Our brand sells companions to teenagers and adults who live alone or aren't allowed a pet. We want a furry AI cat companion that hangs from a bag by a cord. Its owner talks to it through our Wi-Fi voice service. It answers aloud, changes the look of its eyes, notices a stroke on the crown or under the chin, and purrs so that a hand feels it through the fur. It must feel like a small animal, with no hard edges under the coat. One press of its button must stop the purr even if the software has hung.

It lives in dry rooms and in bags, among lint and keys, and gets dropped. It needn't be waterproof. It charges from an ordinary USB-C lead, whose plug body may be 12.4 x 6.5 mm.

A contract maker of electronic plush toys will build it. Its injection tools open in one straight line, without side cores, and its line can afford one hand-sewn closing seam per toy.

| Target | Limit |
|---|---|
| Volume | 50,000 a year |
| Cost ex works | 16 US dollars |
| Head with ears, without tail and cord | 100 wide, 90 high, 80 deep (mm) |
| Mass, complete | 250 g |
| Visible lit part of each eye | at least 13 mm across |
| Supply | 5 V, at most 5 W |
| Play on one charge | at least 1 hour |
| Full charge | within 3 hours |
| Pull on cord or tail | 90 N, nothing parts |
| Fixed cord loops (EN 71-1) | under 380 mm round |
| Drop on a hard floor | 1 m, still works, nothing loose |

---

The brief pulls two ways. The toy must feel like an animal, yet it holds screens, a lithium cell and something that shakes. I start with the loads. A 200 g toy dropped from 1 m lands with 0.2 × 9.81 × 1 = 2 J. If coat and padding stop it in 5 mm, the mean force is 400 N and everything inside feels about 200 g. The cord and tail must each take 90 N.

Loose modules in stuffing would be cheap, but nothing would hold the eyes in line or keep a key off the cell. So there is a hard core, 76 × 64 × 54 mm, under 2 mm of silicone and 5 mm of plush. That makes the head 90 × 78 × 68 mm, and the ears stay practically within that width and height.

**Fitting it all behind a face**

For the eyes I weigh one wide screen behind two holes against two round panels. With the eyes 30 mm apart, one screen needs at least 43 × 13 mm of picture, and two 13 mm circles show only 47 % of it. Two 0.71 inch round panels waste less. They share one board, and each is seen through 14.4 mm at the narrowest point of its lens.

The lens must not pass a blow to the glass. Its flange stands on a collar of the front shell, and the end of its spigot stays 3.5 mm in front of the display. The full 400 N on the collar's 48 mm² end is about 8 MPa, which ABS carries. But no coat covers the lens, and a stop in 1 mm would mean 41 MPa, about yield. The collar needs a wider end unless the real stop proves longer. The lens is polycarbonate with an even 1.8 mm wall. The spigot centres it in the collar's bore, so the pink rim can go on last, over lens and collar, and pinch the bound edge of the plush.

An hour's play sets the cell. The 3.3 V rail can draw 0.6 A and the motor 0.1 A, so 500 mAh would last 0.7 h. I take a 1,000 mAh pouch of 40 × 30 × 8 mm, good for 1.4 h before sound is counted. Lying beside the motor it doesn't fit: a 46.4 mm bay and a 27 mm motor pocket make 73.4 mm, and the core is 71.8 mm wide inside. Standing on end, the bay is 46.4 mm high, and at its top corners the rounded core is only about 46 mm wide. Pushed over far enough to clear those corners, it leaves too little room for the motor pocket. So they sit back to back on one carrier plate, cell behind, motor in front. This uses the depth hard. The motor cap's roof clears the head of the lower eye-board screw by 0.65 mm. If a drop can close that, the roof must move toward the weight, which has 1.5 mm of room.

The cell gets a walled bay with a screwed lid and 1.2 mm to swell. Ribs on the lid press the speaker backward into its foam ring, so the speaker needs no screws of its own.

**A purr, and a tail that only hangs**

Small coin motors spin so fast that they buzz. I use a flat brushed can, 24.4 mm across, at 4,000 rpm, with a half-round weight on its shaft. The weight is 9 mm in radius and 3 mm thick, 2.8 g of sintered steel with its centre 3.5 mm off the axis. At 419 rad/s it pulls 0.0028 × 0.0035 × 419² = 1.7 N. Lifting it over the top takes 0.0028 × 9.81 × 3.5 = 0.10 mN m, against roughly 1.5 at stall, so it starts from any angle without gearing. It slides on a D-cut shaft and is held by retaining compound, so no press force goes through the motor's sleeve bearings. The can sits on foam in a ribbed pocket, under a cap that also walls in the weight.

A driven tail is tempting, but 90 N across the end of an 88 mm tail is 7.9 N m at its root. No gearbox within 16 dollars takes that. The tail is stuffed plush on a webbing loop, and the cloth is the hinge. The loop is stitched through the chin panel and a woven patch of 26 × 11 mm behind it, whose 70 mm of seam then carries 1.3 N/mm.

**Hanging by the cord**

The cord's pull should go into the core, not the coat. An 8 mm tape runs round a 3.8 mm bar moulded across a pocket of the rear shell. Over a 9.2 mm span, simply supported, the 90 N bends the bar by 90 × (9.2/4 − 8/8) = 117 N mm. On a section of 5.4 mm³ that is 22 MPa, about half of what ABS yields at. Core and cavity meet at the middle of the bar, so it needs no side core.

The bar lies 10.5 mm behind the head's centre. It can't lie over the centre, because there its pocket would run into the carrier plate. The price is that the cat hangs nose down, by an estimated 16 degrees. The cord is one length, with both ends and its middle tacked side by side in the tape. That gives two fixed loops of about 260 and 290 mm, and neither can be drawn longer.

**Tools that open straight**

Left and right shells would put a joint down the face and split the microphone's duct. I part the core front from rear. Eyes, microphone, port, button and every screw boss then lie along the tool's opening line. The shells are ABS, 2.1 mm thick with about 1 degree of draft. Gates sit on flats 0.6 mm deep, so their stubs stay below the surface. The rims stay 0.3 mm apart, so the four shell screws clamp the carrier and not each other.

The silicone skin is pressed round a mandrel and peeled off through its rear opening. That opening is 0.76 of the core's outline, so fitting stretches its edge by about a third. Plush, foam and copper are die cut. One foam ring serves both displays and the speaker, and one blank makes both inner ears.

Touch works through the coat. Each copper foil measures 36 × 18 mm in plan and lies about 7 mm under the surface. A 15 mm square fingertip adds 0.00885 × 225 / 7 = 0.28 pF, against an estimated threshold of 0.12.

**Wires, assembly, repair**

The rear shell is the assembly tray. Tape, light pipe, button, speaker and port board go in first, then the carrier with motor, main board and cell. Every socket on the main board then faces the open half. The plugs on that board differ in their number of ways or their pitch, except that the two foils share a size; a swap there must be caught at test. Rear leads lie in slit eyes of the carrier. The eye, microphone and foil leads have enough slack for the front shell to stand open beside it.

If the button only grounded the motor transistor's gate, hung software could let the purr start again on release. So a flip-flop on the main board drives the gate, and any press clears it through a Schottky diode. That leaves about 0.3 V on the clear input, which takes anything under 0.8 V as low. Only a fresh edge from the controller can switch the flip-flop on again. The program gives one edge to start a purr and one to end it, never from a free-running timer, so hung software gives none and the motor stays off. Before the toy goes on sale, a tap with the software hung must prove it. Held for 7.5 s, the button makes a timer release the power latch, so the toy is off once the finger lifts.

After the shells are screwed together come the silicone and then the sewn cover, glued round the eyes and the rear bezel and closed by one ladder stitch at port height. Rims and cord go on last. Repair is the weak side of this: with rims cemented and cover glued, changing the cell spoils the coat. The brand must say whether it will sell in the EU, where owners must be able to change the cell from February 2027; the cover would then need an opening.

**Against the brief**

- Volume: met. 50,000 a year is about 1,000 a week, easy for single-cavity tools.
- Cost: not costed; parts and labour must be priced against the 16 dollars before tools are ordered. The passive tail, the ungeared motor and the shared ring and blank serve it.
- Head: met, 90 × 78 × 68 mm.
- Mass: met, about 200 g.
- Eyes: met, 14.4 mm.
- Supply: met. Charging at 0.6 A takes 3 W, and play is blocked meanwhile.
- USB-C plug: met for the usual rounded body. The bezel leaves 14 × 8.6 mm around it, but its corners are rounded too, and a square-cornered body of full size would have less than 0.1 mm there. To admit one safely, the bezel's inner corners must go from 3 to 2 mm radius.
- Play: to be tested; 1.4 h without sound, which may average 0.3 A if the hour is to be kept.
- Charge: to be tested. 1,000 mAh at 0.6 A is 1.7 h plus the slow finish.
- 90 N pull: the bar holds by calculation, short of any weld line in it, which a flow study must place; tacks and seams are to be tested.
- Cord loops: met, about 290 mm at most.
- Drop: to be tested, above all the lens collars and the 0.65 mm gap at the motor cap.
- Stop with hung software: to be tested. By the circuit, one press clears the motor's flip-flop, and without a fresh edge it stays off after release.
- Purr and touch through the fur: to be tested.
- Soft feel: to be tested on the whole coat, above all at the rear panel, which lies under the plush with no silicone between. A square edge would be hard there, so it is rounded to a radius of 1.5 mm, out of the 2.2 mm that the bezel leaves beside it.
- Wi-Fi voice: not shown. The radio module isn't in the model yet; its antenna needs a place clear of motor and foils.
- Lint and keys: to be tested. The button lies 0.5 mm below the bezel's edge, but the port is open to lint and may need a plug.

design.py (build123d, millimetres) builds the pieces and their assembly, and ends with product, the parts list, where each made piece names the folder of its shop programs. Its other words: bodies: what moves as one, the first standing still; joins: how the copies of a body hold; joints: a tree, each at 0 in the pose drawn; holds_by: the pair that keeps a setting, or hand, or load; lifted: off the floor for this move; stops: copies that meet at the end of a range; followers: pushed along until they touch; cables: drawn only; order: each copy with the way it comes from, and how far; show: about six seconds of the product at work; flexes: a piece that bends as the hinge; yearly: how many are made in a year; spec: the ratings, loads, sizes and flows of such a product; drives: what moves each axis. Part 1 of 2:

FILE: design.py
"""Furry AI cat companion: a plush head on a moulded core, with two display eyes, a purr motor, a tail and a lanyard.

Places are measured from the middle of the head: x to the right, y to the back, z up.
"""
import functools
import math

from build123d import *


# Head, layer by layer
HEAD_W, HEAD_H, HEAD_D = 90, 78, 68
CROWN_N, CHEEK_N = 2.05, 2.3  # fullness of the upper and lower outline; 2 is an ellipse
FACE_N = 2.5  # fullness from front to back
FUR = 5  # backing and standing pile as one smooth layer
SOFT, WALL = 2, 2.1  # silicone layer and core wall
CORE, ROOM = FUR + SOFT, FUR + SOFT + WALL
DRAFT, SHUT_OFF = 1, 5  # lean of moulded walls, and of faces where steel shuts on steel
GATE_SINK = 0.6  # depth of the flats that keep a gate's vestige off the piece that covers it
PATCH_SEAM = [(15.5, 45), (16.5, 37), (17.5, 29), (19.5, 21), (22.5, 13), (27.5, 7), (34, 3), (42.5, 0.5), (50, 0)]
SOFT_MOUTH, SOFT_END = 0.76, 23  # the silicone's rear opening as a share of the core's outline, and its y

# Face
EYE_X, EYE_Z = 15, -5
BRIDGE_W, BRIDGE_R, EYE_CUT_D = 14.2, 7.5, 20.8  # the opening in the pile, which laps over the rims between the eyes
RIM_D, RIM_BORE, RIM_Y = 21.4, 16.3, -30.8
RIM_PLAY, RIM_PINCH = 0.2, 0.1  # round the collar, and into the binding
RIM_GATE_X = RIM_D / 2 - GATE_SINK  # the gate's flat lies toward the nose, under the pile
BINDING_T, BINDING_Y = 0.5, -30.4  # the bound edge of each eye hole, a thin line round the rim
LENS_D, LENS_RISE, LENS_Y = 16, 2.6, -32.6
LENS_WALL, COLLAR_D, COLLAR_BORE, COLLAR_Y = 1.8, 18, 15.8, -27.8  # the lens's flange stands on the shell's collar
LENS_GATE_X = COLLAR_D / 2 - GATE_SINK  # the gate's flat on the flange, under the rim
SPIGOT_H, SPIGOT_T, SPIGOT_PLAY = 0.7, 0.6, 0.15  # the ring that centres the lens in the collar's bore, so that the rim goes over both
NOSE_W, NOSE_H, NOSE_RISE, NOSE_T = 8.4, 5.2, 2, 1.2
NOSE_Y, NOSE_Z, NOSE_LEAN = -31.9, EYE_Z - 13, 17

# Ears
EAR_X, EAR_Z, EAR_LEAN = 32.5, 26.8, 47
EAR_H, EAR_TIP_R, EAR_SIDE_R, EAR_TIP_ANGLE = 14, 8, 45, 42
EAR_BORDER, EAR_T, INNER_EAR_T = 4, 3, 1.5
INNER_EAR_BASE, INNER_EAR_BASE_R = -0.3, 40  # its lower edge, an arc that lies in the pile
EAR_CORNERS = [(16.5, 36), (42.5, 13)]
EAR_BACK, EAR_ROOT, EAR_SINK, EAR_FILL = 7, 12, 1.8, 4.6  # depth behind the seam, root inside the head seam, padding

# Tail: radius along its axis, from the root to the tip
TAIL_ROWS = [(-53, 0), (-50.5, 5.5), (-44, 10.5), (-37, 14.4), (-30, 17.6), (-20, 21), (-9, 23.3), (0, 24.1), (9.5, 23.8), (17, 22), (23, 19.2), (28, 15.3), (32.5, 9.3), (35, 0)]
TAIL_X, TAIL_Z, TAIL_RISE = 72, -9.9, 26
TAIL_Y, TAIL_FLAT, TAIL_T = 28.5, 0.88, 3  # place in depth, thickness over width, plush
TAPE_W, TAPE_T, TAPE_LAP_GAP = 8, 0.5, 0.05  # webbing
TAIL_LOOP_X, TAIL_LOOP_Z, TAIL_LOOP_L, TAIL_LOOP_R = 31.5, -29.5, 24, 0.6
TAIL_LOOP_SWING, TAIL_LOOP_RISE = 5, 14  # its fold lies in the pile of the chin panel
TAIL_PATCH_X, TAIL_PATCH_Z, TAIL_PATCH = 9, -23.5, (26, 11, 2)  # width, height and corner radius of the tack's backing

# Lanyard and its anchor
CORD_D = 4
ANCHOR_Y, ANCHOR_Z, ANCHOR_BAR_D = 10.5, 26.6, 3.8
ANCHOR_WINDOW_W, ANCHOR_WINDOW_Y, ANCHOR_WINDOW_Z, ANCHOR_CHEEK = TAPE_W + 1.2, 7.5, 23.6, 1.4
ANCHOR_R, ANCHOR_RISE, ANCHOR_BEND, ANCHOR_RUN, ANCHOR_LAP = 1.95, 2.4, 4, 19.5, 12  # the limp tape stands up from the bar and lies back on the pile
CORD_Z, CORD_PITCH, CORD_END = ANCHOR_Z + ANCHOR_RISE + ANCHOR_BEND, CORD_D + 0.1, TAPE_W / 2 + 4
CORD_Y0, CORD_Y1, CORD_Y2 = (ANCHOR_Y + ANCHOR_BEND + ANCHOR_RUN - k * CORD_PITCH for k in (2, 1, 0))
CORD_PATH = [
    (CORD_END, CORD_Y0, CORD_Z), (4, CORD_Y0, CORD_Z), (0, CORD_Y0, CORD_Z), (-4, CORD_Y0, CORD_Z), (-11, 25.8, 31), (-21, 26.8, 25.5), (-30.5, 27.5, 15.5), (-38, 25, 3),
    (-45.5, 19.5, -7.5), (-61, 15, -14), (-81, 13, -19), (-90.5, 12, -21.8), (-94, 7, -26.3), (-87, 5, -33), (-77.5, 8, -36.3), (-67.5, 11, -35.2), (-58.5, 14, -31.5),
    (-50, 17, -26), (-42.5, 21.5, -19), (-35, 27, -11), (-28, 32, 1), (-21.5, 32.5, 15), (-14.5, 31, 27), (-9, 30.1, 31.6),
    (-4, CORD_Y1, CORD_Z), (0, CORD_Y1, CORD_Z), (4, CORD_Y1, CORD_Z), (10, 30.3, 31.3), (13, 32.5, 25), (8, 36, 17.5), (-4, 38.5, 11), (-17, 39, 2.5), (-28, 37, -7.5), (-37, 33.5, -14.5),
    (-44, 30.5, -19.5), (-52, 28, -24.5), (-61, 25, -27), (-72.5, 21, -29), (-84, 18, -29.5), (-97, 18, -28), (-102.5, 23, -23.5), (-98, 29, -19.5), (-86.5, 31, -17.5),
    (-63.5, 31, -15), (-46, 33, -10.5), (-35.5, 36, 0), (-26, 37.5, 15.5), (-17, 36, 26.5), (-10, 34.5, 31.4),
    (-4, CORD_Y2, CORD_Z), (0, CORD_Y2, CORD_Z), (4, CORD_Y2, CORD_Z), (CORD_END, CORD_Y2, CORD_Z)]

# Screws: 2 mm, thread-forming
BOSS_D, PILOT_D, CLEAR_D, LEAD_IN = 4.5, 1.6, 2.3, 0.3
SCREW_D, HEAD_DIA, HEAD_HIGH = 2, 3.8, 1.7
RIB = 1

# Core shells
LIP_H, LIP_SKIN, LIP_PLAY = 1.5, 0.99, 0.12
SEAM_GAP = 0.3  # the rims stay apart, so that the screws clamp the carrier
GATE_X, KEY_W, KEY_PLAY = HEAD_W / 2 - CORE - GATE_SINK, 14, 0.6  # the gates' flat, and the key in the lip that backs it
SHELL_SCREWS = [(x, z) for x in (-17, 17) for z in (-21.5, 21.5)]
WELL_D, WELL_BORE, WELL_FLOOR = 6.6, 4.3, 1.4
TURRET_D, TURRET_BORE, TURRET_Y, GASKET_SEAT_Y = 24.4, 20.6, -26, -24.6
EYE_WELL_D, CHIN_POCKET_Y, EYE_BOSS_Y = 22.9, -25.2, -27
MIC_Z, MIC_D, MIC_H, MIC_HOLE_D, DUCT_Y, DUCT_L, DUCT_D = 12.5, 4, 1.5, 1.3, -23.8, 4, 8.2
BOOT_D, BOOT_L, BOOT_FLOOR, BOOT_GRIP = 6, 3.5, 1.2, 0.4
FOIL_W, FOIL_L, FOIL_R, FOIL_Y, FOIL_T, FOIL_GLUE = 36, 18, 0.8, -11, 0.1, 0.05
CROWN_LEAD_X, CHIN_LEAD_X, LEAD_Y, LEAD_SLOT_W = 0, 10, -5, 2.4
LEAD_FORKS, FORK_Y, FORK_D, FORK_GAP = [(-6, 23), (25, -13)], -11, 1.6, 1.3  # pairs of pins that keep the foils' leads off the rim and the bosses

# Eye stack
GASKET_D, FOAM_T, SQUEEZED = 20.2, 1.5, 1  # gaskets, free and fitted; they are drawn free, sunk into a part that they are stuck to
DISPLAY_D, DISPLAY_L, DISPLAY_T, DISPLAY_CHIN_W, ACTIVE_D = 20.1, 22.3, 2.1, 8.6, 18  # 0.71 inch panel with its tape
DISPLAY_Y, CHIN_TOP = GASKET_SEAT_Y + SQUEEZED, DISPLAY_L - DISPLAY_D / 2
FLEX_W, FLEX_T, FLEX_FOLD, FLEX_PINS, FLEX_PITCH = 8.2, 0.12, 11.8, 8, 1  # its flexible tail; seen from behind, pin 1 is on the left
LAND_Z, LAND_L = 5.9, 1.8  # the tail's lands on the back of the board, above the eye's centre
EYE_BOARD_Y, EYE_BOARD_T, EYE_BOARD_H, EYE_BOARD_TOP = DISPLAY_Y + DISPLAY_T, 0.8, 20, 11.4
EYE_SCREWS = [(0, EYE_Z + 7), (0, EYE_Z - 7)]
RETAINER_T, RETAINER_WINDOW_D, RETAINER_RIB, RETAINER_RELIEF = 1.2, 17.2, 1.2, 0.4
EYE_SOCKET = (-EYE_X, EYE_Z + 1.5, 180)  # x, z, turn: pin 1 lies outboard, as on the main board

# Carrier, motor and cell
PLATE_Y, PLATE_T, PLATE_GAP, THIN = 3.5, 1.4, 0.8, 1.2
WALL_ROOT_R, BOSS_ROOT_R = PLATE_T / 2, 0.5  # where walls and bosses stand on the plate
CARRIER_SCREWS = [(-27.5, -13.5), (27.5, -13.5)]
CELL_L, CELL_W, CELL_T, CELL_BOARD, CELL_TAPE, CELL_SWELL = 40, 30, 8, 3, 0.5, 1.2  # 803040 pouch
BAY_W, BAY_H, BAY_DEEP = CELL_L + CELL_BOARD + 1, CELL_W + 1, CELL_TAPE + CELL_T + CELL_SWELL
LID_Y, LID_SCREWS, LID_COLLAR = PLATE_Y + PLATE_T + BAY_DEEP, [(-9.7, 20.6), (9.7, -20.6)], 0.8
CELL_PAD = (CELL_L, CELL_W - 2, 1)  # length, width, corner radius
MOTOR_Z, MOTOR_D, MOTOR_L, MOTOR_BOSS_D, MOTOR_BOSS, SHAFT_D = -14, 24.4, 12.5, 6.2, 1.5, 2  # 300 frame
PAD_T, PAD_SQUEEZED, BOSS_RELIEF, CRUSH = 1, 0.65, 0.4, 0.1
MOTOR_Y = PLATE_Y - PAD_SQUEEZED - MOTOR_L
POCKET_D, CAP_Y, CAP_EAR_T = 24.6, -5, 2.4
CAP_SCREWS = [(-17.5, MOTOR_Z), (17.5, MOTOR_Z)]
WEIGHT_R, WEIGHT_HUB_R, WEIGHT_T, WEIGHT_GAP, SWEEP_GAP = 9, 2.8, 3, 0.3, 1.5
SHAFT_L, SHAFT_FLAT, WEIGHT_PLAY = MOTOR_BOSS + WEIGHT_GAP + WEIGHT_T, 1.7, 0.1  # the flat drives the weight; retaining compound fills the play
SIDE_EYE, TOP_EYE, EYE_MOUTH = (30.8, 0.8, 3, 16.4), (8.5, 22.5, 5, 3), 1.5  # slit eyes that hold the rear leads: x, z, width, height

# Main board
MAIN_Y, MAIN_T = -3, 1
MAIN_OUTLINE = [(-23, -9), (30, -9), (30, 12), (25, 18), (-26.5, 18), (-30, 14.5), (-30, -1), (-23, -1)]
MAIN_NOTCH_R, MOTOR_WAY_W, MOTOR_WAY_Z = 14.8, 5, 3
MAIN_SCREWS = [(-18.5, -4.5), (16.5, 14.3)]
MAIN_POSTS, POST_D = [(-7, 15.8), (27.5, -6.5)], 2.6
# Sockets: x, z, ways, turn. JST SH at 1 mm pitch; the cell's is JST PH at 2 mm. Each SH lead that carries power or sound has a number of ways of its own
SOCKETS = {"port": (25.5, -4.3, 4, 90), "cell": (23.5, 6, 3, 90), "eye": (-EYE_X, 13, 11, 180), "motor": (0, 7.3, 3, 0),
           "speaker": (7.5, 14.3, 6, 180), "microphone": (9, 6.5, 5, 0), "crown": (-1.5, 14.3, 2, 180), "chin": (18, -4.5, 2, 0)}
SH = dict(pitch=1, socket=3, plug=2, wide=2.9, high=4.25, mated=6.3, wall=0.5)
PH = dict(pitch=2, socket=5.95, plug=3.8, wide=5, high=6.6, mated=8.6, wall=0.7)
PLUG_GRIP = 0.04  # the plugs' friction lock

# Rear panel
PORT_Z, PORT_X, BUTTON_X, LIGHT_X = -10, 4, -7, -13
PANEL_X, PANEL_W, PANEL_H, PANEL_Y, PANEL_T = -2.5, 36, 15, 27.5, 1.6
PANEL_EDGE_R = 1.5  # the panel's edge has no silicone over it; the bezel and the screw bosses stay clear of the rounding
FUR_SLOT_W, FUR_SLOT_H, BEZEL_RISE = 29, 10.6, 2  # a bezel stands in the plush's slot; the backing is glued to the panel round it
USB_W, USB_H, USB_MOUTH_W, USB_MOUTH_H, USB_L, USB_DEEP = 8.94, 3.26, 8.34, 2.56, 7.5, 6.2  # USB Type-C receptacle
USB_TONGUE, USB_OPENING, USB_LEG_X, USB_LEG_D = (6.69, 0.7, 5.7), (9.2, 3.5), 3.8, 0.9
PORT_Y, PORT_T, PORT_BOARD_X, PORT_BOARD_W, PORT_BOARD_H = PANEL_Y - USB_L, 1.6, -0.5, 41, 11
PORT_SCREWS = [(-17.8, PORT_Z), (12.8, PORT_Z)]
PORT_WIRE_X, PORT_WIRE_PITCH, PORT_WIRE_HOLE = 17.8, 2, 0.9
SWITCH_W, SWITCH_H, PLUNGER_D, SWITCH_TOP, TRAVEL = 5.1, 1.2, 2, 3, 0.25
BUTTON_D, BUTTON_FLANGE_D, BUTTON_FLANGE, BUTTON_PROUD, BUTTON_STEM_D, BUTTON_PLAY = 4.8, 6.4, 1, 1.5, 2.6, 0.4
BUTTON_GAP = 0.3  # free stroke, so that no sum of tolerances holds the switch down
PIPE_D, PIPE_BODY_D, PIPE_POCKET_D, PIPE_POCKET, PIPE_PLAY = 2.4, 4.4, 2.4, 1.2, 0.25
SPEAKER_X, SPEAKER_Z, SPEAKER_D, SPEAKER_T, SPEAKER_FRAME, MAGNET_D = 0, 9, 20, 3.6, 2.2, 11
SPEAKER_SEAT_Y, SPEAKER_SEAT_D, SPEAKER_RING_Y = 21.5, 17.6, 18.6
GRILLE_D, GRILLE_PITCH = 2.4, 5

HEAD = Pos(0, 0, HEAD_H / 2)
FAR = 120


# ---------------------------------------------------------------- shapes that several pieces share

def fuller(n, depth):
    """The fullness that keeps a layer evenly thick at that depth under the fur."""
    r = HEAD_H / 2
    return 1 / (0.5 - math.log2(1 + (2 ** (0.5 - 1 / n) - 1) * r / (r - depth)))


def polar(angle, n):
    c, s = math.cos(math.radians(angle)), math.sin(math.radians(angle))
    r = (abs(c) ** n + abs(s) ** n) ** (-1 / n)
    return r * c, r * s


def outline(depth, y=0.0, share=1.0):
    """The head's outline from the front, at that depth under the fur."""
    ring = [polar(t, fuller(CROWN_N if 0 < t < 180 else CHEEK_N, depth)) for t in range(-135, 225, 15)]
    a, c = (HEAD_W / 2 - depth) * share, (HEAD_H / 2 - depth) * share
    return Wire([Edge.make_spline([Vector(a * u, y, c * v) for u, v in ring], periodic=True, parameters=list(range(len(ring) + 1)))])


@functools.cache
def head(depth):
    """All of the head that lies deeper than this under the fur."""
    rows = [polar(t, fuller(FACE_N, depth)) for t in range(-85, 86, 10)]
    return Solid.make_loft([outline(depth, (HEAD_D / 2 - depth) * y, share) for share, y in rows])


def across(y, x=0.0, z=0.0):
    """A sketch plane at y, seen from the front; it extrudes forward."""
    return Plane((x, y, z), x_dir=(1, 0, 0), z_dir=(0, -1, 0))


def slab(y0, y1):
    return Solid.make_box(2 * FAR, y1 - y0, 2 * FAR, Plane((-FAR, y0, -FAR)))


def prism(depth, y0, y1, share=1.0):
    return Solid.extrude(Face(outline(depth, y0, share)), (0, y1 - y0, 0))


def post(x, z, y0, y1, d, draft=DRAFT):
    """A round boss along y, d across at y0, that grows toward y1 by its draft; it narrows if the draft is negative."""
    plane, length = Plane((x, y0, z), x_dir=(1, 0, 0), z_dir=(0, y1 - y0, 0)), abs(y1 - y0)
    if not draft:
        return Solid.make_cylinder(d / 2, length, plane)
    return Solid.make_cone(d / 2, d / 2 + length * math.tan(math.radians(draft)), length, plane)


def pilot(x, z, y0, y1):
    """A screw's cored hole with its lead-in."""
    return post(x, z, y0, y1, PILOT_D + 0.06, -0.6) + post(x, z, y0, y0 + math.copysign(2 * LEAD_IN, y1 - y0), PILOT_D + 2 * LEAD_IN, -45)


def web(x, z, y0, y1, start):
    """The rib that ties a boss to the wall."""
    plane = Plane((x, y0, z), x_dir=(x / HEAD_W ** 2, 0, z / HEAD_H ** 2), z_dir=(0, y1 - y0, 0))
    grow = 2 * abs(y1 - y0) * math.tan(math.radians(0.7))
    return Solid.make_loft([plane * Pos(start + 7, 0, h) * Wire.make_rect(14, t) for h, t in ((0, RIB), (abs(y1 - y0), RIB + grow))])


def facing_front(x, y, z):
    return HEAD * across(y, x, z).location


def facing_back(x, y, z):
    return HEAD * Plane((x, y, z), x_dir=(-1, 0, 0), z_dir=(0, 1, 0)).location


def seen_from_back(places, z=0.0):
    return [(-x, high - z) for x, high in places]


# ---------------------------------------------------------------- plush cover

def patch_cut(side):
    with BuildPart() as cut:
        with BuildSketch(across(FAR / 2)):
            with BuildLine():
                seam = [(side * x, z) for x, z in PATCH_SEAM]
                Spline(*seam)
                Polyline(seam[-1], (seam[-1][0], seam[0][1]), seam[0])
            make_face()
        extrude(amount=FAR, dir=(0, -1, 0))
    return cut.part


def eye_cuts(allowance=0.0):
    with BuildPart() as cut:
        with BuildSketch(across(FAR / 2, 0, EYE_Z)) as holes:
            with Locations((-EYE_X, 0), (EYE_X, 0)):
                Circle(EYE_CUT_D / 2 - allowance)
            Rectangle(BRIDGE_W, FAR, mode=Mode.SUBTRACT)
            fillet([v for v in holes.vertices() if abs(abs(v.X) - BRIDGE_W / 2) < 0.01], BRIDGE_R)
        extrude(amount=FAR)
    return cut.part


def back_cuts(allowance=0.0):
    """The opening for the rear panel. The anchor tape leaves by a gap in the crown's dart, which has no width"""
    with BuildPart() as cut:
        with BuildSketch(across(FAR / 2, PANEL_X, PORT_Z)):
            RectangleRounded(FUR_SLOT_W - 2 * allowance, FUR_SLOT_H - 2 * allowance, 4 - allowance)
        extrude(amount=FAR)
    return cut.part


@functools.cache
def fur(side):
    """The front (-1) or the rear (1) half of the plush."""
    with BuildPart() as half:
        add(head(0))
        add(slab(*sorted((0, side * FAR))), mode=Mode.INTERSECT)
        add(head(FUR), mode=Mode.SUBTRACT)
    return half.part


def make_face_panel():
    with BuildPart() as panel:
        add(fur(-1))
        add([patch_cut(-1), patch_cut(1), eye_cuts()], mode=Mode.SUBTRACT)
    return panel.part


def make_patch(side):
    with BuildPart() as patch:
        add(fur(-1))
        add(patch_cut(side), mode=Mode.INTERSECT)
    return patch.part


def make_brown_patch():
    return make_patch(-1)


def make_golden_patch():
    return make_patch(1)


def make_back_panel(keep=Keep.TOP):
    with BuildPart() as panel:
        add(fur(1))
        split(bisect_by=Plane.XY.offset(PORT_Z), keep=keep)  # the closing seam
        add(back_cuts(), mode=Mode.SUBTRACT)
    return panel.part


def make_chin_panel():
    return make_back_panel(Keep.BOTTOM)


def make_eye_binding():
    """A thin tape sewn round the eye hole. Its free edge turns in under the rim, which pinches it on the turret."""
    wall, high = (RIM_D + RIM_PLAY) / 2, BINDING_Y - TURRET_Y
    with BuildPart() as binding:
        with BuildSketch(Plane.XZ) as section:
            Polygon(((COLLAR_D + RIM_PLAY) / 2, 0), ((COLLAR_D + RIM_PLAY) / 2, -BINDING_T), (wall, -BINDING_T), (wall, high), (wall + BINDING_T, high), (wall + BINDING_T, 0), align=None)
            fillet(section.vertices().sort_by_distance((wall + BINDING_T, 0))[0], BINDING_T)
        revolve(axis=Axis.Z)
    return binding.part


def tail_patch_window(allowance=0.0):
    wide, high, corner = TAIL_PATCH
    with BuildPart() as window:
        with BuildSketch(across(FAR / 2, TAIL_PATCH_X, TAIL_PATCH_Z)):
            RectangleRounded(wide + 2 * allowance, high + 2 * allowance, corner + allowance)
        extrude(amount=FAR / 2)
    return window.part


def make_tail_patch():
    """Woven cloth sewn all round inside the chin panel. The tail loop's box stitch goes through both"""
    with BuildPart() as patch:
        add(head(FUR))
        add(tail_patch_window(), mode=Mode.INTERSECT)
        add(head(FUR + TAPE_T), mode=Mode.SUBTRACT)
    return patch.part


def nose_dome(inset):
    with BuildPart() as dome:
        Sphere(1, arc_size1=0, align=None, rotation=(0, 0, 90))
        scale(by=(NOSE_W / 2 - inset, NOSE_H / 2 - inset, NOSE_RISE - inset))
    return dome.part


def make_nose():
    with BuildPart() as nose:
        add(nose_dome(0))
        add(nose_dome(NOSE_T), mode=Mode.SUBTRACT)
    return nose.part


def ear_plane(side, y=0.0):
    return across(y, side * EAR_X, EAR_Z) * Rot(0, 0, -side * EAR_LEAN)


def ear_outline(inset):
    """A round tip between two long arcs."""
    tip, lean = Vector(0, EAR_H - EAR_TIP_R), math.radians(EAR_TIP_ANGLE)
    out = Vector(math.sin(lean), math.cos(lean))
    shoulder, centre = tip + out * (EAR_TIP_R - inset), tip - out * (EAR_SIDE_R - EAR_TIP_R)
    root = Vector(centre.X + math.sqrt((EAR_SIDE_R - inset) ** 2 - (centre.Y + EAR_ROOT) ** 2), -EAR_ROOT)
    with BuildSketch() as ear:
        with BuildLine():
            ThreePointArc((-shoulder.X, shoulder.Y), (0, EAR_H - inset), shoulder)
            RadiusArc(shoulder, root, EAR_SIDE_R - inset)
            RadiusArc((-root.X, root.Y), (-shoulder.X, shoulder.Y), EAR_SIDE_R - inset)
            Line((-root.X, root.Y), root)
        make_face()
    return ear.sketch


def ear_pillow(side, rise, inset, skirt=3.0):
    """Half an ear with a rounded edge: it rises to y = rise from the seam, less the inset all round."""
    way = math.copysign(1, rise)
    with BuildPart() as pillow:
        extrude(Plane(ear_plane(side, -way * skirt)) * ear_outline(inset), amount=abs(rise) - inset + skirt, dir=(0, way, 0))
        fillet(pillow.faces().sort_by(Axis((0, 0, 0), (0, way, 0)))[-1].edges().filter_by(GeomType.CIRCLE), abs(rise) - inset)
    return pillow.part


def ear_root(side, allowance=0.0):
    """What the ear's lower edge is cut back by: it follows the head just under the pile."""
    a, b = (Vector(side * x, -FAR / 2, z) for x, z in EAR_CORNERS)
    corners = Pos(-side * allowance * 0.7, 0, -allowance * 0.7) * Face(Wire.make_polygon([a + (a - b), b + (b - a), Vector(0, -FAR / 2, 0)]))
    return prism(EAR_SINK + allowance, -FAR / 2, FAR / 2) + Solid.extrude(corners, (0, FAR, 0))


def ear_window(side, allowance=0.0):
    return Solid.extrude((Plane(ear_plane(side, FAR / 2)) * ear_outline(EAR_BORDER + allowance)).face(), (0, -FAR, 0))


def make_ear(side):
    with BuildPart() as ear:
        add(ear_pillow(side, EAR_BACK, 0))
        add([ear_pillow(side, EAR_BACK, EAR_T), slab(-FAR, 0), ear_root(side)], mode=Mode.SUBTRACT)
    return ear.part


def make_ear_border(side):
    """The fur that rolls forward round the ear's edge, as a strip of its own"""
    with BuildPart() as border:
        add(ear_pillow(side, -EAR_BORDER, 0))
        add([ear_pillow(side, -EAR_BORDER, EAR_T), slab(0, FAR), ear_root(side)], mode=Mode.SUBTRACT)
        add(ear_window(side), mode=Mode.SUBTRACT)
    return border.part


def make_brown_ear():
    return make_ear(-1)


def make_golden_ear():
    return make_ear(1)


def make_brown_ear_border():
    return make_ear_border(-1)


def make_golden_ear_border():
    return make_ear_border(1)


def make_inner_ear():
    """Symmetric about the ear's axis, so that one blank serves both ears with its pile forward."""
    with BuildPart() as inner:
        with BuildSketch():
            add(ear_outline(EAR_BORDER - 0.2))
            with Locations((0, INNER_EAR_BASE - INNER_EAR_BASE_R)):
                Circle(INNER_EAR_BASE_R, mode=Mode.SUBTRACT)
        extrude(amount=INNER_EAR_T)
    return inner.part


def make_ear_filling():
    with BuildPart() as filling:
        extrude(Plane(ear_plane(1)) * ear_outline(EAR_BORDER - 0.5), amount=EAR_FILL / 2, both=True)
        fillet(filling.edges().filter_by(GeomType.CIRCLE), EAR_FILL / 2 - 0.3)
        add(prism(-0.1, -FAR / 2, FAR / 2), mode=Mode.SUBTRACT)
    return filling.part


def tail_line(inset):
    """Half the tail's outline about its axis x, at that depth under its fur."""
    rows = [Vector(s, -r) for s, r in TAIL_ROWS]
    ways = [Vector(0, -1), *((c - b).normalized() + (b - a).normalized() for a, b, c in zip(rows, rows[1:], rows[2:])), Vector(0, 1)]
    points = [p + Vector(-w.Y, w.X).normalized() * inset for p, w in zip(rows, ways)]
    return Edge.make_spline(points, [ways[0], ways[-1]], scale=False)


def make_tail_panel():
    outer, inner = tail_line(0), tail_line(TAIL_T)
    with BuildPart() as panel:
        with BuildSketch(Plane.XZ):
            with BuildLine():
                add([outer, inner])
                Line(outer @ 0, inner @ 0)
                Line(outer @ 1, inner @ 1)
            make_face()
        revolve(axis=Axis.X, revolution_arc=180)
        scale(by=(1, TAIL_FLAT, 1))
    return panel.part


def make_tail_filling():
    inner = tail_line(TAIL_T)
    with BuildPart() as filling:
        with BuildSketch(Plane.XZ):
            with BuildLine():
                add(inner)
                Line(inner @ 0, inner @ 1)
            make_face()
        revolve(axis=Axis.X)
        scale(by=(1, TAIL_FLAT, 1))
    return filling.part


def make_tail_loop():
    """Webbing folded double: its ends are caught in the tail's seam, its fold is tacked to the head"""
    with BuildPart() as loop:
        with BuildSketch():
            for r, mode in ((TAIL_LOOP_R + TAPE_T, Mode.ADD), (TAIL_LOOP_R, Mode.SUBTRACT)):
                SlotCenterToCenter(2 * TAIL_LOOP_L, 2 * r, mode=mode)
            split(bisect_by=Plane.YZ, keep=Keep.BOTTOM)
        extrude(amount=TAPE_W / 2, both=True)
    return loop.part


def anchor_folds():
    """The tape's middle line from its inner end: each straight, then the radius and angle of the fold that follows it."""
    r = ANCHOR_R + TAPE_T / 2
    return [(ANCHOR_RUN, ANCHOR_BEND - r, 90), (ANCHOR_RISE, r, -180), (ANCHOR_RISE, ANCHOR_BEND + r, -90), (ANCHOR_RUN, r + (TAPE_T + TAPE_LAP_GAP) / 2, -180)]


def make_anchor_tape():
    """Webbing round the rear shell's bar and the lanyard, lapped and bar-tacked through the cord"""
    end, way = Vector(ANCHOR_BEND + ANCHOR_RUN, ANCHOR_RISE + ANCHOR_BEND - ANCHOR_R - TAPE_T / 2), Vector(-1, 0)
    with BuildPart() as tape:
        with BuildSketch():
            with BuildLine():
                for straight, radius, angle in anchor_folds():
                    fold = JernArc(Line(end, end + way * straight) @ 1, way, radius, angle)
                    end, way = fold @ 1, fold % 1
                Line(end, end + way * ANCHOR_LAP)
            trace(line_width=TAPE_T)
        extrude(amount=TAPE_W / 2, both=True)
    return tape.part


def make_lanyard():
    """One hot-cut length of cord. Both ends and the middle lie side by side in the anchor tape and are bar-tacked there,
    so that neither loop can be drawn out to the 380 mm that EN 71-1 allows."""
    way, side, rings = Edge.make_spline([Vector(p) for p in CORD_PATH]), Vector(0, 0, 1), []
    for k in range(241):
        t = k / 240
        side = (side - (way % t) * side.dot(way % t)).normalized()
        rings.append(Face(Wire.make_circle(CORD_D / 2, Plane(way @ t, side, way % t))))
    with BuildPart() as cord:
        loft(rings)
    return cord.part


def chin_pocket(wall=0.0):
    """The room for a display's chin and the fold of its tail, from the eye's centre upward."""
    with BuildSketch() as pocket:
        RectangleRounded(DISPLAY_CHIN_W + 0.4 + 2 * wall, CHIN_TOP + 0.4 + wall, 0.3 + wall, align=(Align.CENTER, Align.MIN))
    return pocket.sketch


def make_soft_layer():
    with BuildPart() as layer:
        add(head(FUR))
        add(head(CORE), mode=Mode.SUBTRACT)
        add(slab(SOFT_END, FAR), mode=Mode.SUBTRACT)
        add(prism(CORE, 0, HEAD_D, SOFT_MOUTH), mode=Mode.SUBTRACT)
        with BuildSketch(across(0)):
            with Locations((-EYE_X, EYE_Z), (EYE_X, EYE_Z)):
                Circle(TURRET_D / 2 + 0.1)
                add(chin_pocket(THIN + 0.1))
            with Locations((0, MIC_Z)):
                Circle(MIC_D / 2)
        extrude(amount=FAR, mode=Mode.SUBTRACT)
        with BuildSketch(across(ANCHOR_WINDOW_Y, 0, ANCHOR_Z + ANCHOR_RISE)):  # the anchor tape's way
            RectangleRounded(ANCHOR_WINDOW_W, HEAD_H / 2, 1, align=(Align.CENTER, Align.MIN))
        extrude(amount=-FAR, mode=Mode.SUBTRACT)
    return layer.part


# ---------------------------------------------------------------- moulded core

def lead_slots():
    """Open slots through which the touch foils' leads pass the wall."""
    with BuildPart() as slots:
        for x, way in ((CROWN_LEAD_X, 1), (CHIN_LEAD_X, -1)):
            with BuildSketch(across(LEAD_Y - LEAD_SLOT_W / 2, x, way * (HEAD_H / 2 - ROOM))):
                Rectangle(LEAD_SLOT_W, 3 * WALL)
            extrude(amount=2 * LEAD_Y, taper=-SHUT_OFF)
    return slots.part


def gate_flat(parting, x):
    """What a gate's flat takes off a piece: all beyond x, from the parting plane on, with draft."""
    with BuildPart() as flat:
        with BuildSketch(parting):
            with Locations((x, 0)):
                Rectangle(WALL, HEAD_H / 2, align=(Align.MIN, Align.CENTER))
        extrude(amount=HEAD_D / 4, taper=-DRAFT)
    return flat.part


def lip(depth, top, gap):
    """The front shell's lip, or its rebate in the rear shell. It is broken at the gates, where the rear wall stays whole as a key."""
    with BuildPart() as ring:
        add(prism(depth, -1, top))
        with Locations((GATE_X, 0, 0)):
            Box(4 * WALL, 4 * LIP_H, gap, mode=Mode.SUBTRACT)
    return ring.part


def make_front_shell():
    deep = -HEAD_D / 2
    with BuildPart() as shell:
        add(head(CORE))
        add(slab(-FAR, 0) + lip(CORE + LIP_SKIN + LIP_PLAY, LIP_H, KEY_W + KEY_PLAY), mode=Mode.INTERSECT)
        add([head(ROOM), gate_flat(across(0), GATE_X)], mode=Mode.SUBTRACT)
        inside = [post(x, z, PLATE_Y, deep, BOSS_D, 0.6) + web(x, z, -1, deep, 1) for x, z in SHELL_SCREWS]
        inside += [post(x, z, EYE_BOARD_Y, deep, BOSS_D) for x, z in EYE_SCREWS] + [post(0, MIC_Z, DUCT_Y + DUCT_L, deep, DUCT_D)]
        inside += [post(x, EYE_Z, EYE_BOARD_Y, deep, TURRET_D + 0.1) for x in (-EYE_X, EYE_X)]
        inside += [post(x, z + way * (FORK_D + FORK_GAP) / 2, FORK_Y, deep, FORK_D, 0.6) for x, z in LEAD_FORKS for way in (-1, 1)]
        add([boss & head(CORE + WALL / 2) for boss in inside])
        add(post(*EYE_SCREWS[1], EYE_BOSS_Y, GASKET_SEAT_Y - 0.5, BOSS_D - 0.2))  # a floor over the lower screw's tip
        for x in (-EYE_X, EYE_X):
            with BuildPart() as turret:
                add(post(x, EYE_Z, EYE_BOARD_Y - 0.2, TURRET_Y, TURRET_D, 0))
                chamfer(turret.faces().sort_by(Axis.Y)[0].edges(), 0.6)
                extrude(across(CHIN_POCKET_Y, x, EYE_Z) * chin_pocket(THIN), amount=CHIN_POCKET_Y - EYE_BOARD_Y + 0.4)
            add([post(x, EYE_Z, TURRET_Y, deep, EYE_WELL_D), post(x, EYE_Z, GASKET_SEAT_Y, EYE_BOARD_Y + 3, TURRET_BORE)], mode=Mode.SUBTRACT)
            extrude(across(DISPLAY_Y - 0.2, x, EYE_Z) * chin_pocket(), amount=-DISPLAY_T - 1, mode=Mode.SUBTRACT)  # clocks the display by its chin
            with BuildPart() as collar:  # carries the lens, so that a blow on it goes into the shell and passes the display by
                add(post(x, EYE_Z, COLLAR_Y, TURRET_Y + 0.5, COLLAR_D - 0.06))
                chamfer(collar.faces().sort_by(Axis.Y)[0].edges(), 0.15)
            add(post(x, EYE_Z, deep, 0, COLLAR_BORE, 0), mode=Mode.SUBTRACT)
        add([pilot(x, z, PLATE_Y, PLATE_Y - 9) for x, z in SHELL_SCREWS] + [pilot(x, z, EYE_BOARD_Y, EYE_BOARD_Y - 4.6) for x, z in EYE_SCREWS], mode=Mode.SUBTRACT)
        add([post(0, MIC_Z, DUCT_Y, DUCT_Y + DUCT_L + 1, BOOT_D - BOOT_GRIP), post(0, MIC_Z, deep, DUCT_Y + 1, MIC_HOLE_D, 0), lead_slots()], mode=Mode.SUBTRACT)
    return shell.part


def panel_block(inset, y0, y1, edge_r=0.0):
    with BuildPart() as block:
        with BuildSketch(across(y0, PANEL_X, PORT_Z)):
            RectangleRounded(PANEL_W - 2 * inset, PANEL_H - 2 * inset, PANEL_H / 2 - inset - 0.5)
        extrude(amount=y0 - y1, taper=-1)
        if edge_r:
            fillet(block.faces().sort_by(Axis.Y)[-1].edges(), edge_r)
    return block.part


def anchor_window(y0, y1, wall=0.0, draft=DRAFT):
    """The pocket behind the crown that the anchor's bar crosses; it widens from y0 to y1."""
    with BuildPart() as window:
        with BuildSketch(across(y0, 0, ANCHOR_WINDOW_Z - wall)):
            Rectangle(ANCHOR_WINDOW_W + 2 * wall, HEAD_H / 4, align=(Align.CENTER, Align.MIN))
        extrude(amount=y0 - y1, taper=-draft)
    return window.part


def make_rear_shell():
    back, seat = HEAD_D / 2, PLATE_Y + PLATE_T
    with BuildPart() as shell:
        add(head(CORE))
        add([slab(-FAR, SEAM_GAP), lip(CORE + LIP_SKIN, LIP_H + SEAM_GAP, KEY_W)], mode=Mode.SUBTRACT)
        add(panel_block(0, PANEL_Y, PORT_Y, PANEL_EDGE_R))
        add([head(ROOM), gate_flat(across(SEAM_GAP).reverse(), GATE_X)], mode=Mode.SUBTRACT)
        add(panel_block(WALL - 0.3, PANEL_Y - PANEL_T, PORT_Y), mode=Mode.SUBTRACT)
        with BuildSketch(across(PANEL_Y, PANEL_X, PORT_Z)):  # bezel
            RectangleRounded(FUR_SLOT_W, FUR_SLOT_H, 4)
            RectangleRounded(FUR_SLOT_W - 2 * RIB, FUR_SLOT_H - 2 * RIB, 4 - RIB, mode=Mode.SUBTRACT)
        extrude(amount=-BEZEL_RISE)
        add([post(x, z, PORT_Y, PANEL_Y - PANEL_T / 2, BOSS_D) for x, z in PORT_SCREWS])
        add(post(LIGHT_X, PORT_Z, PANEL_Y - PANEL_T, PORT_Y, PIPE_BODY_D + 2 * GATE_SINK, DRAFT / 2), mode=Mode.SUBTRACT)  # room for the light pipe's gate, however it is turned
        inside = [post(x, z, seat, back, WELL_D) + web(x, z, seat, back, WELL_BORE / 2 + 0.6) for x, z in SHELL_SCREWS]
        inside += [post(x, z, seat, back, BOSS_D, 0.6) + web(x, z, seat + 2 * THIN, back, 1) for x, z in CARRIER_SCREWS]
        inside += [post(SPEAKER_X, SPEAKER_Z, SPEAKER_RING_Y, back, SPEAKER_D + 0.3 + 2 * THIN) - post(SPEAKER_X, SPEAKER_Z, SPEAKER_RING_Y, back, SPEAKER_SEAT_D, -DRAFT)]
        inside += [anchor_window(ANCHOR_WINDOW_Y + 0.2, back, ANCHOR_CHEEK)]
        add([boss & head(CORE + WALL / 2) for boss in inside])
        add([anchor_window(ANCHOR_Y, back), anchor_window(ANCHOR_Y, ANCHOR_WINDOW_Y, draft=0)], mode=Mode.SUBTRACT)
        with Locations((0, ANCHOR_Y, ANCHOR_Z)):
            Cylinder(ANCHOR_BAR_D / 2, ANCHOR_WINDOW_W + ANCHOR_CHEEK, rotation=(0, 90, 0))
        add(post(SPEAKER_X, SPEAKER_Z, SPEAKER_SEAT_Y, SPEAKER_RING_Y - 1, SPEAKER_D + 0.3), mode=Mode.SUBTRACT)
        add([post(x, z, seat + WELL_FLOOR, back, WELL_BORE) + post(x, z, seat - 1, back, CLEAR_D, 0) for x, z in SHELL_SCREWS], mode=Mode.SUBTRACT)
        add([pilot(x, z, PORT_Y, PORT_Y + 4.9) for x, z in PORT_SCREWS] + [pilot(x, z, seat, seat + 9) for x, z in CARRIER_SCREWS], mode=Mode.SUBTRACT)
        with BuildSketch(across(back)):
            with Locations((PORT_X, PORT_Z)):
                SlotOverall(*USB_OPENING)
            with Locations((BUTTON_X, PORT_Z)):
                Circle((BUTTON_D + BUTTON_PLAY) / 2)
            with Locations((LIGHT_X, PORT_Z)):
                Circle((PIPE_D + PIPE_PLAY) / 2)
            with Locations((SPEAKER_X, SPEAKER_Z)):
                Circle(GRILLE_D / 2)
                with PolarLocations(GRILLE_PITCH, 6):
                    Circle(GRILLE_D / 2)
        extrude(amount=back - PORT_Y, mode=Mode.SUBTRACT)
    return shell.part


def collars(places):
    """Low rings that locate a piece on the bosses of another."""
    with BuildSketch() as rings:
        with Locations(*places):
            Circle(BOSS_D / 2 + 0.15 + RIB)
            Circle(BOSS_D / 2 + 0.15, mode=Mode.SUBTRACT)
    return rings.sketch


def roots(part, y):
    """The edges that the last feature has left on the plate's face at y."""
    return part.edges(Select.LAST).filter_by(lambda edge: all(abs((edge @ t).Y - y) < 0.01 for t in (0, 0.5, 1)))


def make_carrier():
    rear = PLATE_Y + PLATE_T
    with BuildPart() as carrier:
        add(prism(ROOM + PLATE_GAP, PLATE_Y, rear))
        with BuildSketch(across(rear)):  # cell bay
            RectangleRounded(BAY_W + 2 * THIN, BAY_H + 2 * THIN, 1 + THIN)
        extrude(amount=-BAY_DEEP, taper=0.6)
        fillet(roots(carrier, rear), WALL_ROOT_R)
        with BuildSketch(across(rear)):
            RectangleRounded(BAY_W, BAY_H, 1)
        extrude(amount=-BAY_DEEP, taper=-0.6, mode=Mode.SUBTRACT)
        fillet(roots(carrier, rear), WALL_ROOT_R)
        with BuildSketch(across(rear, BAY_W / 2, SOCKETS["cell"][1])):  # the way out for the cell's lead
            Rectangle(4 * THIN, 7)
        extrude(amount=-BAY_DEEP, taper=-0.6, mode=Mode.SUBTRACT)
        for x, z in LID_SCREWS:  # the lid's bosses, tied to the bay
            add(post(x, z, LID_Y, rear, BOSS_D, 0.6))
            fillet(roots(carrier, rear), BOSS_ROOT_R)
            with BuildSketch(across(rear, x, z - math.copysign(BOSS_D / 2 + 0.7, z))):
                Rectangle(RIB + 0.2, 2 * THIN + 0.6)
            extrude(amount=2 * LID_COLLAR - BAY_DEEP, taper=0.6)
            add(pilot(x, z, LID_Y, rear), mode=Mode.SUBTRACT)
        add(post(0, MOTOR_Z, CAP_Y + 0.2, PLATE_Y, POCKET_D + 2 * THIN))  # motor pocket, with a slot for the leads
        fillet(roots(carrier, PLATE_Y), WALL_ROOT_R)
        add(post(0, MOTOR_Z, PLATE_Y, CAP_Y, POCKET_D, 0.6), mode=Mode.SUBTRACT)
        fillet(roots(carrier, PLATE_Y), WALL_ROOT_R)
        with BuildSketch(across(PLATE_Y, 0, MOTOR_Z + POCKET_D / 2)):
            Rectangle(MOTOR_WAY_W - 1, 4 * THIN)
        extrude(amount=PLATE_Y - CAP_Y, taper=-1, mode=Mode.SUBTRACT)
        for turn in (30, 150, 270):  # crush ribs
            x, z = polar(turn, 2)
            r = (MOTOR_D + RIB) / 2 - CRUSH
            add(post(x * r, MOTOR_Z + z * r, PLATE_Y - 3, PLATE_Y, RIB, 0))
        add(post(0, MOTOR_Z, PLATE_Y + BOSS_RELIEF, PLATE_Y - 1, MOTOR_BOSS_D + 1), mode=Mode.SUBTRACT)  # room for the rear bearing
        add([post(x, z, CAP_Y, PLATE_Y, BOSS_D) for x, z in CAP_SCREWS] + [post(x, z, MAIN_Y + MAIN_T, PLATE_Y, BOSS_D) for x, z in MAIN_SCREWS])
        fillet(roots(carrier, PLATE_Y), BOSS_ROOT_R)
        add([post(x, z, MAIN_Y + MAIN_T, PLATE_Y, POST_D - 0.4) for x, z in MAIN_POSTS])
        fillet(roots(carrier, PLATE_Y), BOSS_ROOT_R)
        add([pilot(x, z, CAP_Y, PLATE_Y) for x, z in CAP_SCREWS] + [pilot(x, z, MAIN_Y + MAIN_T, PLATE_Y) for x, z in MAIN_SCREWS], mode=Mode.SUBTRACT)
        extrude(across(PLATE_Y) * collars(SHELL_SCREWS), amount=THIN)  # they locate the front shell's bosses
        extrude(across(rear) * collars(CARRIER_SCREWS), amount=-THIN)  # and it on the rear shell's
        with BuildSketch(across(rear)):
            with Locations(*SHELL_SCREWS, *CARRIER_SCREWS):
                Circle(CLEAR_D / 2)
            with Locations(SIDE_EYE[:2]):
                RectangleRounded(*SIDE_EYE[2:], 1.2)
                Rectangle(FAR, EYE_MOUTH, align=(Align.MIN, Align.CENTER))
            with Locations(TOP_EYE[:2]):
                RectangleRounded(*TOP_EYE[2:], 1.2)
                Rectangle(EYE_MOUTH, FAR, align=(Align.CENTER, Align.MIN))
        extrude(amount=PLATE_T, mode=Mode.SUBTRACT)
    return carrier.part


def make_cell_lid():
    """Shuts the cell in a hard box. Its cross of ribs bears on the speaker's magnet and squeezes the speaker's gasket."""
    screws, reach = seen_from_back(LID_SCREWS), BOSS_D + 0.3 + 2 * RIB
    with BuildPart() as lid:
        with BuildSketch():
            RectangleRounded(BAY_W + 2 * THIN, BAY_H + 2 * THIN, 1 + THIN)
            for x, z in screws:
                with Locations((x, z - math.copysign(reach / 2, z))):
                    SlotCenterToCenter(reach, reach, rotation=90)
            with Locations(*screws):
                Circle(CLEAR_D / 2, mode=Mode.SUBTRACT)
        extrude(amount=THIN)
        extrude(collars(screws), amount=-LID_COLLAR)
        with BuildSketch(Plane.XY.offset(THIN)):
            with Locations((-SPEAKER_X, SPEAKER_Z)):
                Rectangle(SPEAKER_D + 4, RIB)
                Rectangle(RIB, MAGNET_D + 2)
        extrude(amount=SPEAKER_SEAT_Y - SQUEEZED - SPEAKER_T - LID_Y - THIN)
    return lid.part


def make_motor_cap():
    """Clamps the can by its face and walls in the weight. The roof's edge is rounded about the weight's, and so stays clear of the front shell's chin."""
    shoulder, slope = CAP_Y - MOTOR_Y, math.tan(math.radians(1))
    roof, bore, chamber = shoulder + SHAFT_L + SWEEP_GAP, POCKET_D / 2, WEIGHT_R + SWEEP_GAP
    with BuildPart() as cap:
        with BuildSketch(Plane.XZ) as wall:
            Polygon((0, roof), (chamber, roof), (chamber + slope * (roof - shoulder), shoulder), (bore, shoulder), (bore + slope * shoulder, LEAD_IN),
                    (bore + slope * shoulder + LEAD_IN, 0), (bore + THIN + slope * (shoulder + THIN), 0), (bore + THIN, shoulder + THIN),
                    (chamber + THIN + slope * (roof - shoulder), shoulder + THIN), (chamber + THIN, roof + THIN), (0, roof + THIN), align=None)
            for corner, radius in (((chamber, roof), SWEEP_GAP), ((chamber + THIN, roof + THIN), SWEEP_GAP + THIN),
                                   ((bore + THIN, shoulder + THIN), 1), ((chamber + THIN, shoulder + THIN), 0.4)):
                fillet(wall.vertices().sort_by_distance(corner)[0], radius)
        revolve(axis=Axis.Z)
        with BuildSketch():
            SlotCenterToCenter(CAP_SCREWS[1][0] - CAP_SCREWS[0][0], BOSS_D + 1.7)
            Circle(bore + THIN / 2, mode=Mode.SUBTRACT)
            with Locations(*[(x, 0) for x, _ in CAP_SCREWS]):
                Circle(CLEAR_D / 2, mode=Mode.SUBTRACT)
        extrude(amount=CAP_EAR_T)
    return cap.part


def flex_reliefs():
    """Grooves under the retainer for the displays' tails."""
    with BuildPart() as reliefs:
        with Locations((-EYE_X, EYE_BOARD_H / 2), (EYE_X, EYE_BOARD_H / 2)):
            Box(FLEX_W + 0.8, EYE_BOARD_H / 2, 2 * RETAINER_RELIEF)
    return reliefs.part


def make_eye_retainer():
    with BuildPart() as retainer:
        with BuildSketch():
            SlotCenterToCenter(2 * EYE_X, EYE_BOARD_H)
            with Locations((-EYE_X, 0), (EYE_X, 0)):
                Circle(RETAINER_WINDOW_D / 2, mode=Mode.SUBTRACT)
            with Locations(*seen_from_back(EYE_SCREWS, EYE_Z)):
                Circle(CLEAR_D / 2, mode=Mode.SUBTRACT)
        extrude(amount=RETAINER_T)
        with BuildSketch(Plane.XY.offset(RETAINER_T)):
            with Locations((-EYE_X, 0), (EYE_X, 0)):
                Circle(RETAINER_WINDOW_D / 2 + RIB)
                Circle(RETAINER_WINDOW_D / 2, mode=Mode.SUBTRACT)
            Rectangle(2 * EYE_X - RETAINER_WINDOW_D - RIB, RIB)
        extrude(amount=RETAINER_RIB)
        add(flex_reliefs(), mode=Mode.SUBTRACT)
    return retainer.part


def make_eye_rim():
    """A cap over the lens's flange and the shell's collar; its foot pinches the binding."""
    foot = TURRET_Y - BINDING_T + RIM_PINCH
    top, lip, bore, seat = foot - RIM_Y, foot - COLLAR_Y + LENS_WALL, RIM_BORE / 2, (COLLAR_D + RIM_PLAY) / 2
    with BuildPart() as rim:
        with BuildSketch(Plane.XZ):
            with BuildLine():
                Polyline((bore, top - 0.5), (bore, lip), (seat - 0.04, lip), (seat, LEAD_IN), (seat + LEAD_IN / 2, 0), (RIM_D / 2, 0), (RIM_D / 2 - 0.05, top - 0.7))
                ThreePointArc((RIM_D / 2 - 0.05, top - 0.7), ((RIM_D / 2 + bore) / 2, top), (bore, top - 0.5))
            make_face()
        revolve(axis=Axis.Z)
        add(gate_flat(Plane.XY, RIM_GATE_X), mode=Mode.SUBTRACT)
    return rim.part

def make_lens():
    """A dome of even wall, on a flange of the same thickness. A spigot under the flange centres it on the collar."""
    top, radius = COLLAR_Y - LENS_Y, ((LENS_D / 2) ** 2 + LENS_RISE ** 2) / (2 * LENS_RISE)
    spigot, slope = (COLLAR_BORE - SPIGOT_PLAY) / 2, math.tan(math.radians(DRAFT))
    hollow = spigot - SPIGOT_T
    brim = top - radius + math.sqrt((radius - LENS_WALL) ** 2 - hollow ** 2)
    with BuildPart() as lens:
        with BuildSketch(Plane.XZ) as section:
            with BuildLine():
                TangentArc((0, top), (LENS_D / 2, top - LENS_RISE), tangent=(1, 0))
                Polyline((LENS_D / 2, top - LENS_RISE), (LENS_D / 2 + 0.02, LENS_WALL), (COLLAR_D / 2 - 0.08, LENS_WALL), (COLLAR_D / 2 - 0.05, 0), (spigot, 0),
                         (spigot - slope * SPIGOT_H, -SPIGOT_H), (hollow + slope * (brim + SPIGOT_H), -SPIGOT_H), (hollow, brim))
                TangentArc((0, top - LENS_WALL), (hollow, brim), tangent=(1, 0))
                Line((0, top - LENS_WALL), (0, top))
            make_face()
            chamfer(section.vertices().sort_by_distance((spigot, -SPIGOT_H))[0], LEAD_IN)
        revolve(axis=Axis.Z)
        add(gate_flat(Plane.XY, LENS_GATE_X), mode=Mode.SUBTRACT)
    return lens.part


ON_FLOOR = (Align.CENTER, Align.CENTER, Align.MIN)
HANGING = (Align.CENTER, Align.CENTER, Align.MAX)


def make_button_cap():
    with BuildPart() as cap:
        Cylinder(BUTTON_FLANGE_D / 2, BUTTON_FLANGE, align=HANGING)
        Cone(BUTTON_D / 2, BUTTON_D / 2 - 0.05, PANEL_T + BUTTON_PROUD, align=ON_FLOOR)
        fillet(cap.edges().group_by(Axis.Z)[-1], 0.8)
        Cylinder(BUTTON_STEM_D / 2, PANEL_Y - PANEL_T - PORT_Y - SWITCH_TOP - BUTTON_GAP, align=HANGING)
    return cap.part


def make_light_pipe():
    """Trapped between the rear panel and the port board, with the LED in its foot."""
    length = PANEL_Y - PANEL_T - PORT_Y - PIPE_PLAY
    with BuildPart() as pipe:
        Cone(PIPE_BODY_D / 2 - 0.07, PIPE_BODY_D / 2, length, align=HANGING)
        Cylinder(PIPE_D / 2, PANEL_T + LEAD_IN, align=ON_FLOOR)
        chamfer(pipe.edges().group_by(Axis.Z)[-1], LEAD_IN)
        with Locations(Plane.XY.offset(-length) * Rot(180, 0, 0)):
            Hole(PIPE_POCKET_D / 2, PIPE_POCKET)
    return pipe.part


def make_microphone_boot():
    with BuildPart() as boot:
        Cylinder(BOOT_D / 2, BOOT_L, align=ON_FLOOR)
        chamfer(boot.edges().group_by(Axis.Z)[0], LEAD_IN)
        with Locations((0, 0, BOOT_L)):
            CounterBoreHole(MIC_HOLE_D / 2, MIC_D / 2 - 0.1, BOOT_L - BOOT_FLOOR)
    return boot.part


def make_weight():
    with BuildPart() as weight:
        with BuildSketch() as half:
            Circle(WEIGHT_R)
            split(bisect_by=Plane.XZ)
            Circle(WEIGHT_HUB_R)
            fillet([v for v in half.vertices() if abs(v.Y) < 0.01], 0.8)
            with BuildSketch(mode=Mode.SUBTRACT):  # the bore, with the shaft's flat
                Circle((SHAFT_D + WEIGHT_PLAY) / 2)
                split(bisect_by=Plane.XZ.offset((SHAFT_D - WEIGHT_PLAY) / 2 - SHAFT_FLAT))
        extrude(amount=WEIGHT_T)
    return weight.part


# ---------------------------------------------------------------- foils, foam and boards

def foil_outline(way):
    with BuildPart() as cut:
        with BuildSketch():
            with Locations((0, FOIL_Y)):
                RectangleRounded(FOIL_W, FOIL_L, FOIL_R)
        extrude(amount=way * FAR)
    return cut.part


def make_foil(way):
    with BuildPart() as foil:
        add(head(CORE - FOIL_GLUE - FOIL_T))
        add(foil_outline(way), mode=Mode.INTERSECT)
        add(head(CORE - FOIL_GLUE), mode=Mode.SUBTRACT)
    return foil.part


def make_crown_foil():
    return make_foil(1)


def make_chin_foil():
    return make_foil(-1)


def foam_ring(outer, inner, thickness):
    with BuildPart() as ring:
        with BuildSketch():
            Circle(outer / 2)
            Circle(inner / 2, mode=Mode.SUBTRACT)
        extrude(amount=thickness)
    return ring.part


def make_gasket():
    """One ring serves both displays and the speaker."""
    return foam_ring(GASKET_D, ACTIVE_D - 1.2, FOAM_T)


def make_motor_pad():
    return foam_ring(MOTOR_D - 2, MOTOR_BOSS_D + 3, PAD_T)


def make_cell_pad():
    """Holds the cell on the floor of its bay."""
    with BuildPart() as pad:
        with BuildSketch():
            RectangleRounded(*CELL_PAD)
        extrude(amount=CELL_TAPE)
    return pad.part


def make_main_board():
    with BuildPart() as board:
        with BuildSketch() as edge:
            Polygon(*seen_from_back(MAIN_OUTLINE)[::-1], align=None)
            with Locations((0, MOTOR_Z)):
                Circle(MAIN_NOTCH_R, mode=Mode.SUBTRACT)
                Rectangle(MOTOR_WAY_W, 2 * (MOTOR_WAY_Z - MOTOR_Z), mode=Mode.SUBTRACT)
            fillet(edge.vertices(), 1)
            with Locations(*seen_from_back(MAIN_SCREWS)):
                Circle(1.1, mode=Mode.SUBTRACT)
        extrude(amount=MAIN_T)
    return board.part


def make_eye_board():
    with BuildPart() as board:
        with BuildSketch():
            SlotCenterToCenter(2 * EYE_X, EYE_BOARD_H)
            RectangleRounded(2 * EYE_X + DISPLAY_CHIN_W + 0.2, EYE_BOARD_TOP, 0.5, align=(Align.CENTER, Align.MIN))  # backs the displays' chins
            with Locations(*seen_from_back(EYE_SCREWS, EYE_Z)):
                Circle(1.1, mode=Mode.SUBTRACT)
        extrude(amount=EYE_BOARD_T)
    return board.part


PORT_WIRES = [(PORT_WIRE_X, PORT_Z + (k - 1.5) * PORT_WIRE_PITCH) for k in range(4)]


def make_port_board():
    with BuildPart() as board:
        with BuildSketch():
            with Locations((-PORT_BOARD_X, 0)):
                RectangleRounded(PORT_BOARD_W, PORT_BOARD_H, 2)
            with Locations(*seen_from_back(PORT_SCREWS, PORT_Z)):
                Circle(1.1, mode=Mode.SUBTRACT)
            with Locations(*seen_from_back(PORT_WIRES, PORT_Z)):
                Circle(PORT_WIRE_HOLE / 2, mode=Mode.SUBTRACT)
            with Locations((-PORT_X - USB_LEG_X, 0), (-PORT_X + USB_LEG_X, 0)):
                Circle(USB_LEG_D / 2, mode=Mode.SUBTRACT)
        extrude(amount=PORT_T)
    return board.part


# ---------------------------------------------------------------- bought parts

def make_display():
    """The face is at z = 0. The chin carries the driver; its flexible tail folds over the board's top edge and is soldered on the back."""
    behind = -DISPLAY_T - EYE_BOARD_T
    with BuildPart() as display:
        with BuildSketch():
            Circle(DISPLAY_D / 2)
            Rectangle(DISPLAY_CHIN_W, CHIN_TOP, align=(Align.CENTER, Align.MIN))
        extrude(amount=-DISPLAY_T)
        with BuildSketch(Plane.YZ):
            Polygon((FLEX_FOLD, -DISPLAY_T), (FLEX_FOLD, behind), (LAND_Z - LAND_L / 3, behind), (LAND_Z - LAND_L / 3, behind - FLEX_T),
                    (FLEX_FOLD + FLEX_T, behind - FLEX_T), (FLEX_FOLD + FLEX_T, -DISPLAY_T), align=None)
        extrude(amount=FLEX_W / 2, both=True)
    return display.part


def make_motor_can():
    with BuildPart() as can:
        Cylinder(MOTOR_D / 2, MOTOR_L, align=HANGING)
        fillet(can.edges().group_by(Axis.Z)[-1], 0.8)
        chamfer(can.edges().group_by(Axis.Z)[0], LEAD_IN)
        Cylinder(MOTOR_BOSS_D / 2, MOTOR_BOSS, align=ON_FLOOR)
        Cylinder(MOTOR_BOSS_D / 2, MOTOR_L + 0.5, align=HANGING)
        with Locations((0, MOTOR_D / 2, 2 - MOTOR_L)):  # lead outlet, which clocks the can
            Box(MOTOR_WAY_W - 1.4, 1.6, 2.4)
        with Locations((0, 0, MOTOR_BOSS)):
            Hole(SHAFT_D / 2 + 0.02, MOTOR_L)
    return can.part


def make_motor_rotor():
    with BuildPart() as shaft:
        with Locations((0, 0, SHAFT_L)):
            Cylinder(SHAFT_D / 2, SHAFT_L + MOTOR_L - MOTOR_BOSS, align=HANGING)
            chamfer(shaft.edges().group_by(Axis.Z)[-1], 0.2)
        with Locations((0, SHAFT_FLAT, SHAFT_L)):  # the weight stops on the flat's shoulder
            Box(SHAFT_D, SHAFT_D, WEIGHT_T, align=HANGING, mode=Mode.SUBTRACT)
    return shaft.part


def make_cell():
    with BuildPart() as cell:
        with Locations((CELL_BOARD / 2, 0)):
            Box(CELL_L, CELL_W, CELL_T, align=ON_FLOOR)
        fillet(cell.edges().filter_by(Axis.X), 1.5)
        with Locations((-CELL_L / 2, 0)):  # protection board and thermistor under their tape
            Box(CELL_BOARD, CELL_W - 4, CELL_T - 1.8, align=ON_FLOOR)
    return cell.part


def make_speaker():
    with BuildPart() as speaker:
        Cylinder(SPEAKER_D / 2, SPEAKER_FRAME, align=HANGING)
        Cylinder(MAGNET_D / 2, SPEAKER_T, align=HANGING)
        Hole(SPEAKER_SEAT_D / 2 - 0.6, 0.5)
    return speaker.part


def make_microphone():
    with BuildPart() as microphone:
        Cylinder(MIC_D / 2, MIC_H, align=ON_FLOOR)
    return microphone.part


def make_usb_socket():
    with BuildPart() as socket:
        with BuildSketch():
            SlotOverall(USB_W, USB_H)
        extrude(amount=USB_L)
        with BuildSketch(Plane.XY.offset(USB_L)):
            SlotOverall(USB_MOUTH_W, USB_MOUTH_H)
        extrude(amount=-USB_DEEP, mode=Mode.SUBTRACT)
        with Locations((0, 0, USB_L - USB_DEEP)):
            Box(*USB_TONGUE, align=ON_FLOOR)
        with Locations((-USB_LEG_X, 0), (USB_LEG_X, 0)):
            Cylinder(USB_LEG_D / 2 - 0.1, PORT_T, align=HANGING)
    return socket.part


def make_switch():
    with BuildPart() as switch:
        Box(SWITCH_W, SWITCH_W, SWITCH_H, align=ON_FLOOR)
        chamfer(switch.edges().filter_by(Axis.Z), 1)
        with Locations((0, 0, SWITCH_H)):
            Hole(PLUNGER_D / 2 + 0.03, SWITCH_H / 2 + TRAVEL)
    return switch.part


def make_switch_plunger():
    with BuildPart() as plunger:
        with Locations((0, 0, SWITCH_TOP)):
            Cylinder(PLUNGER_D / 2, SWITCH_TOP - SWITCH_H / 2, align=HANGING)
    return plunger.part
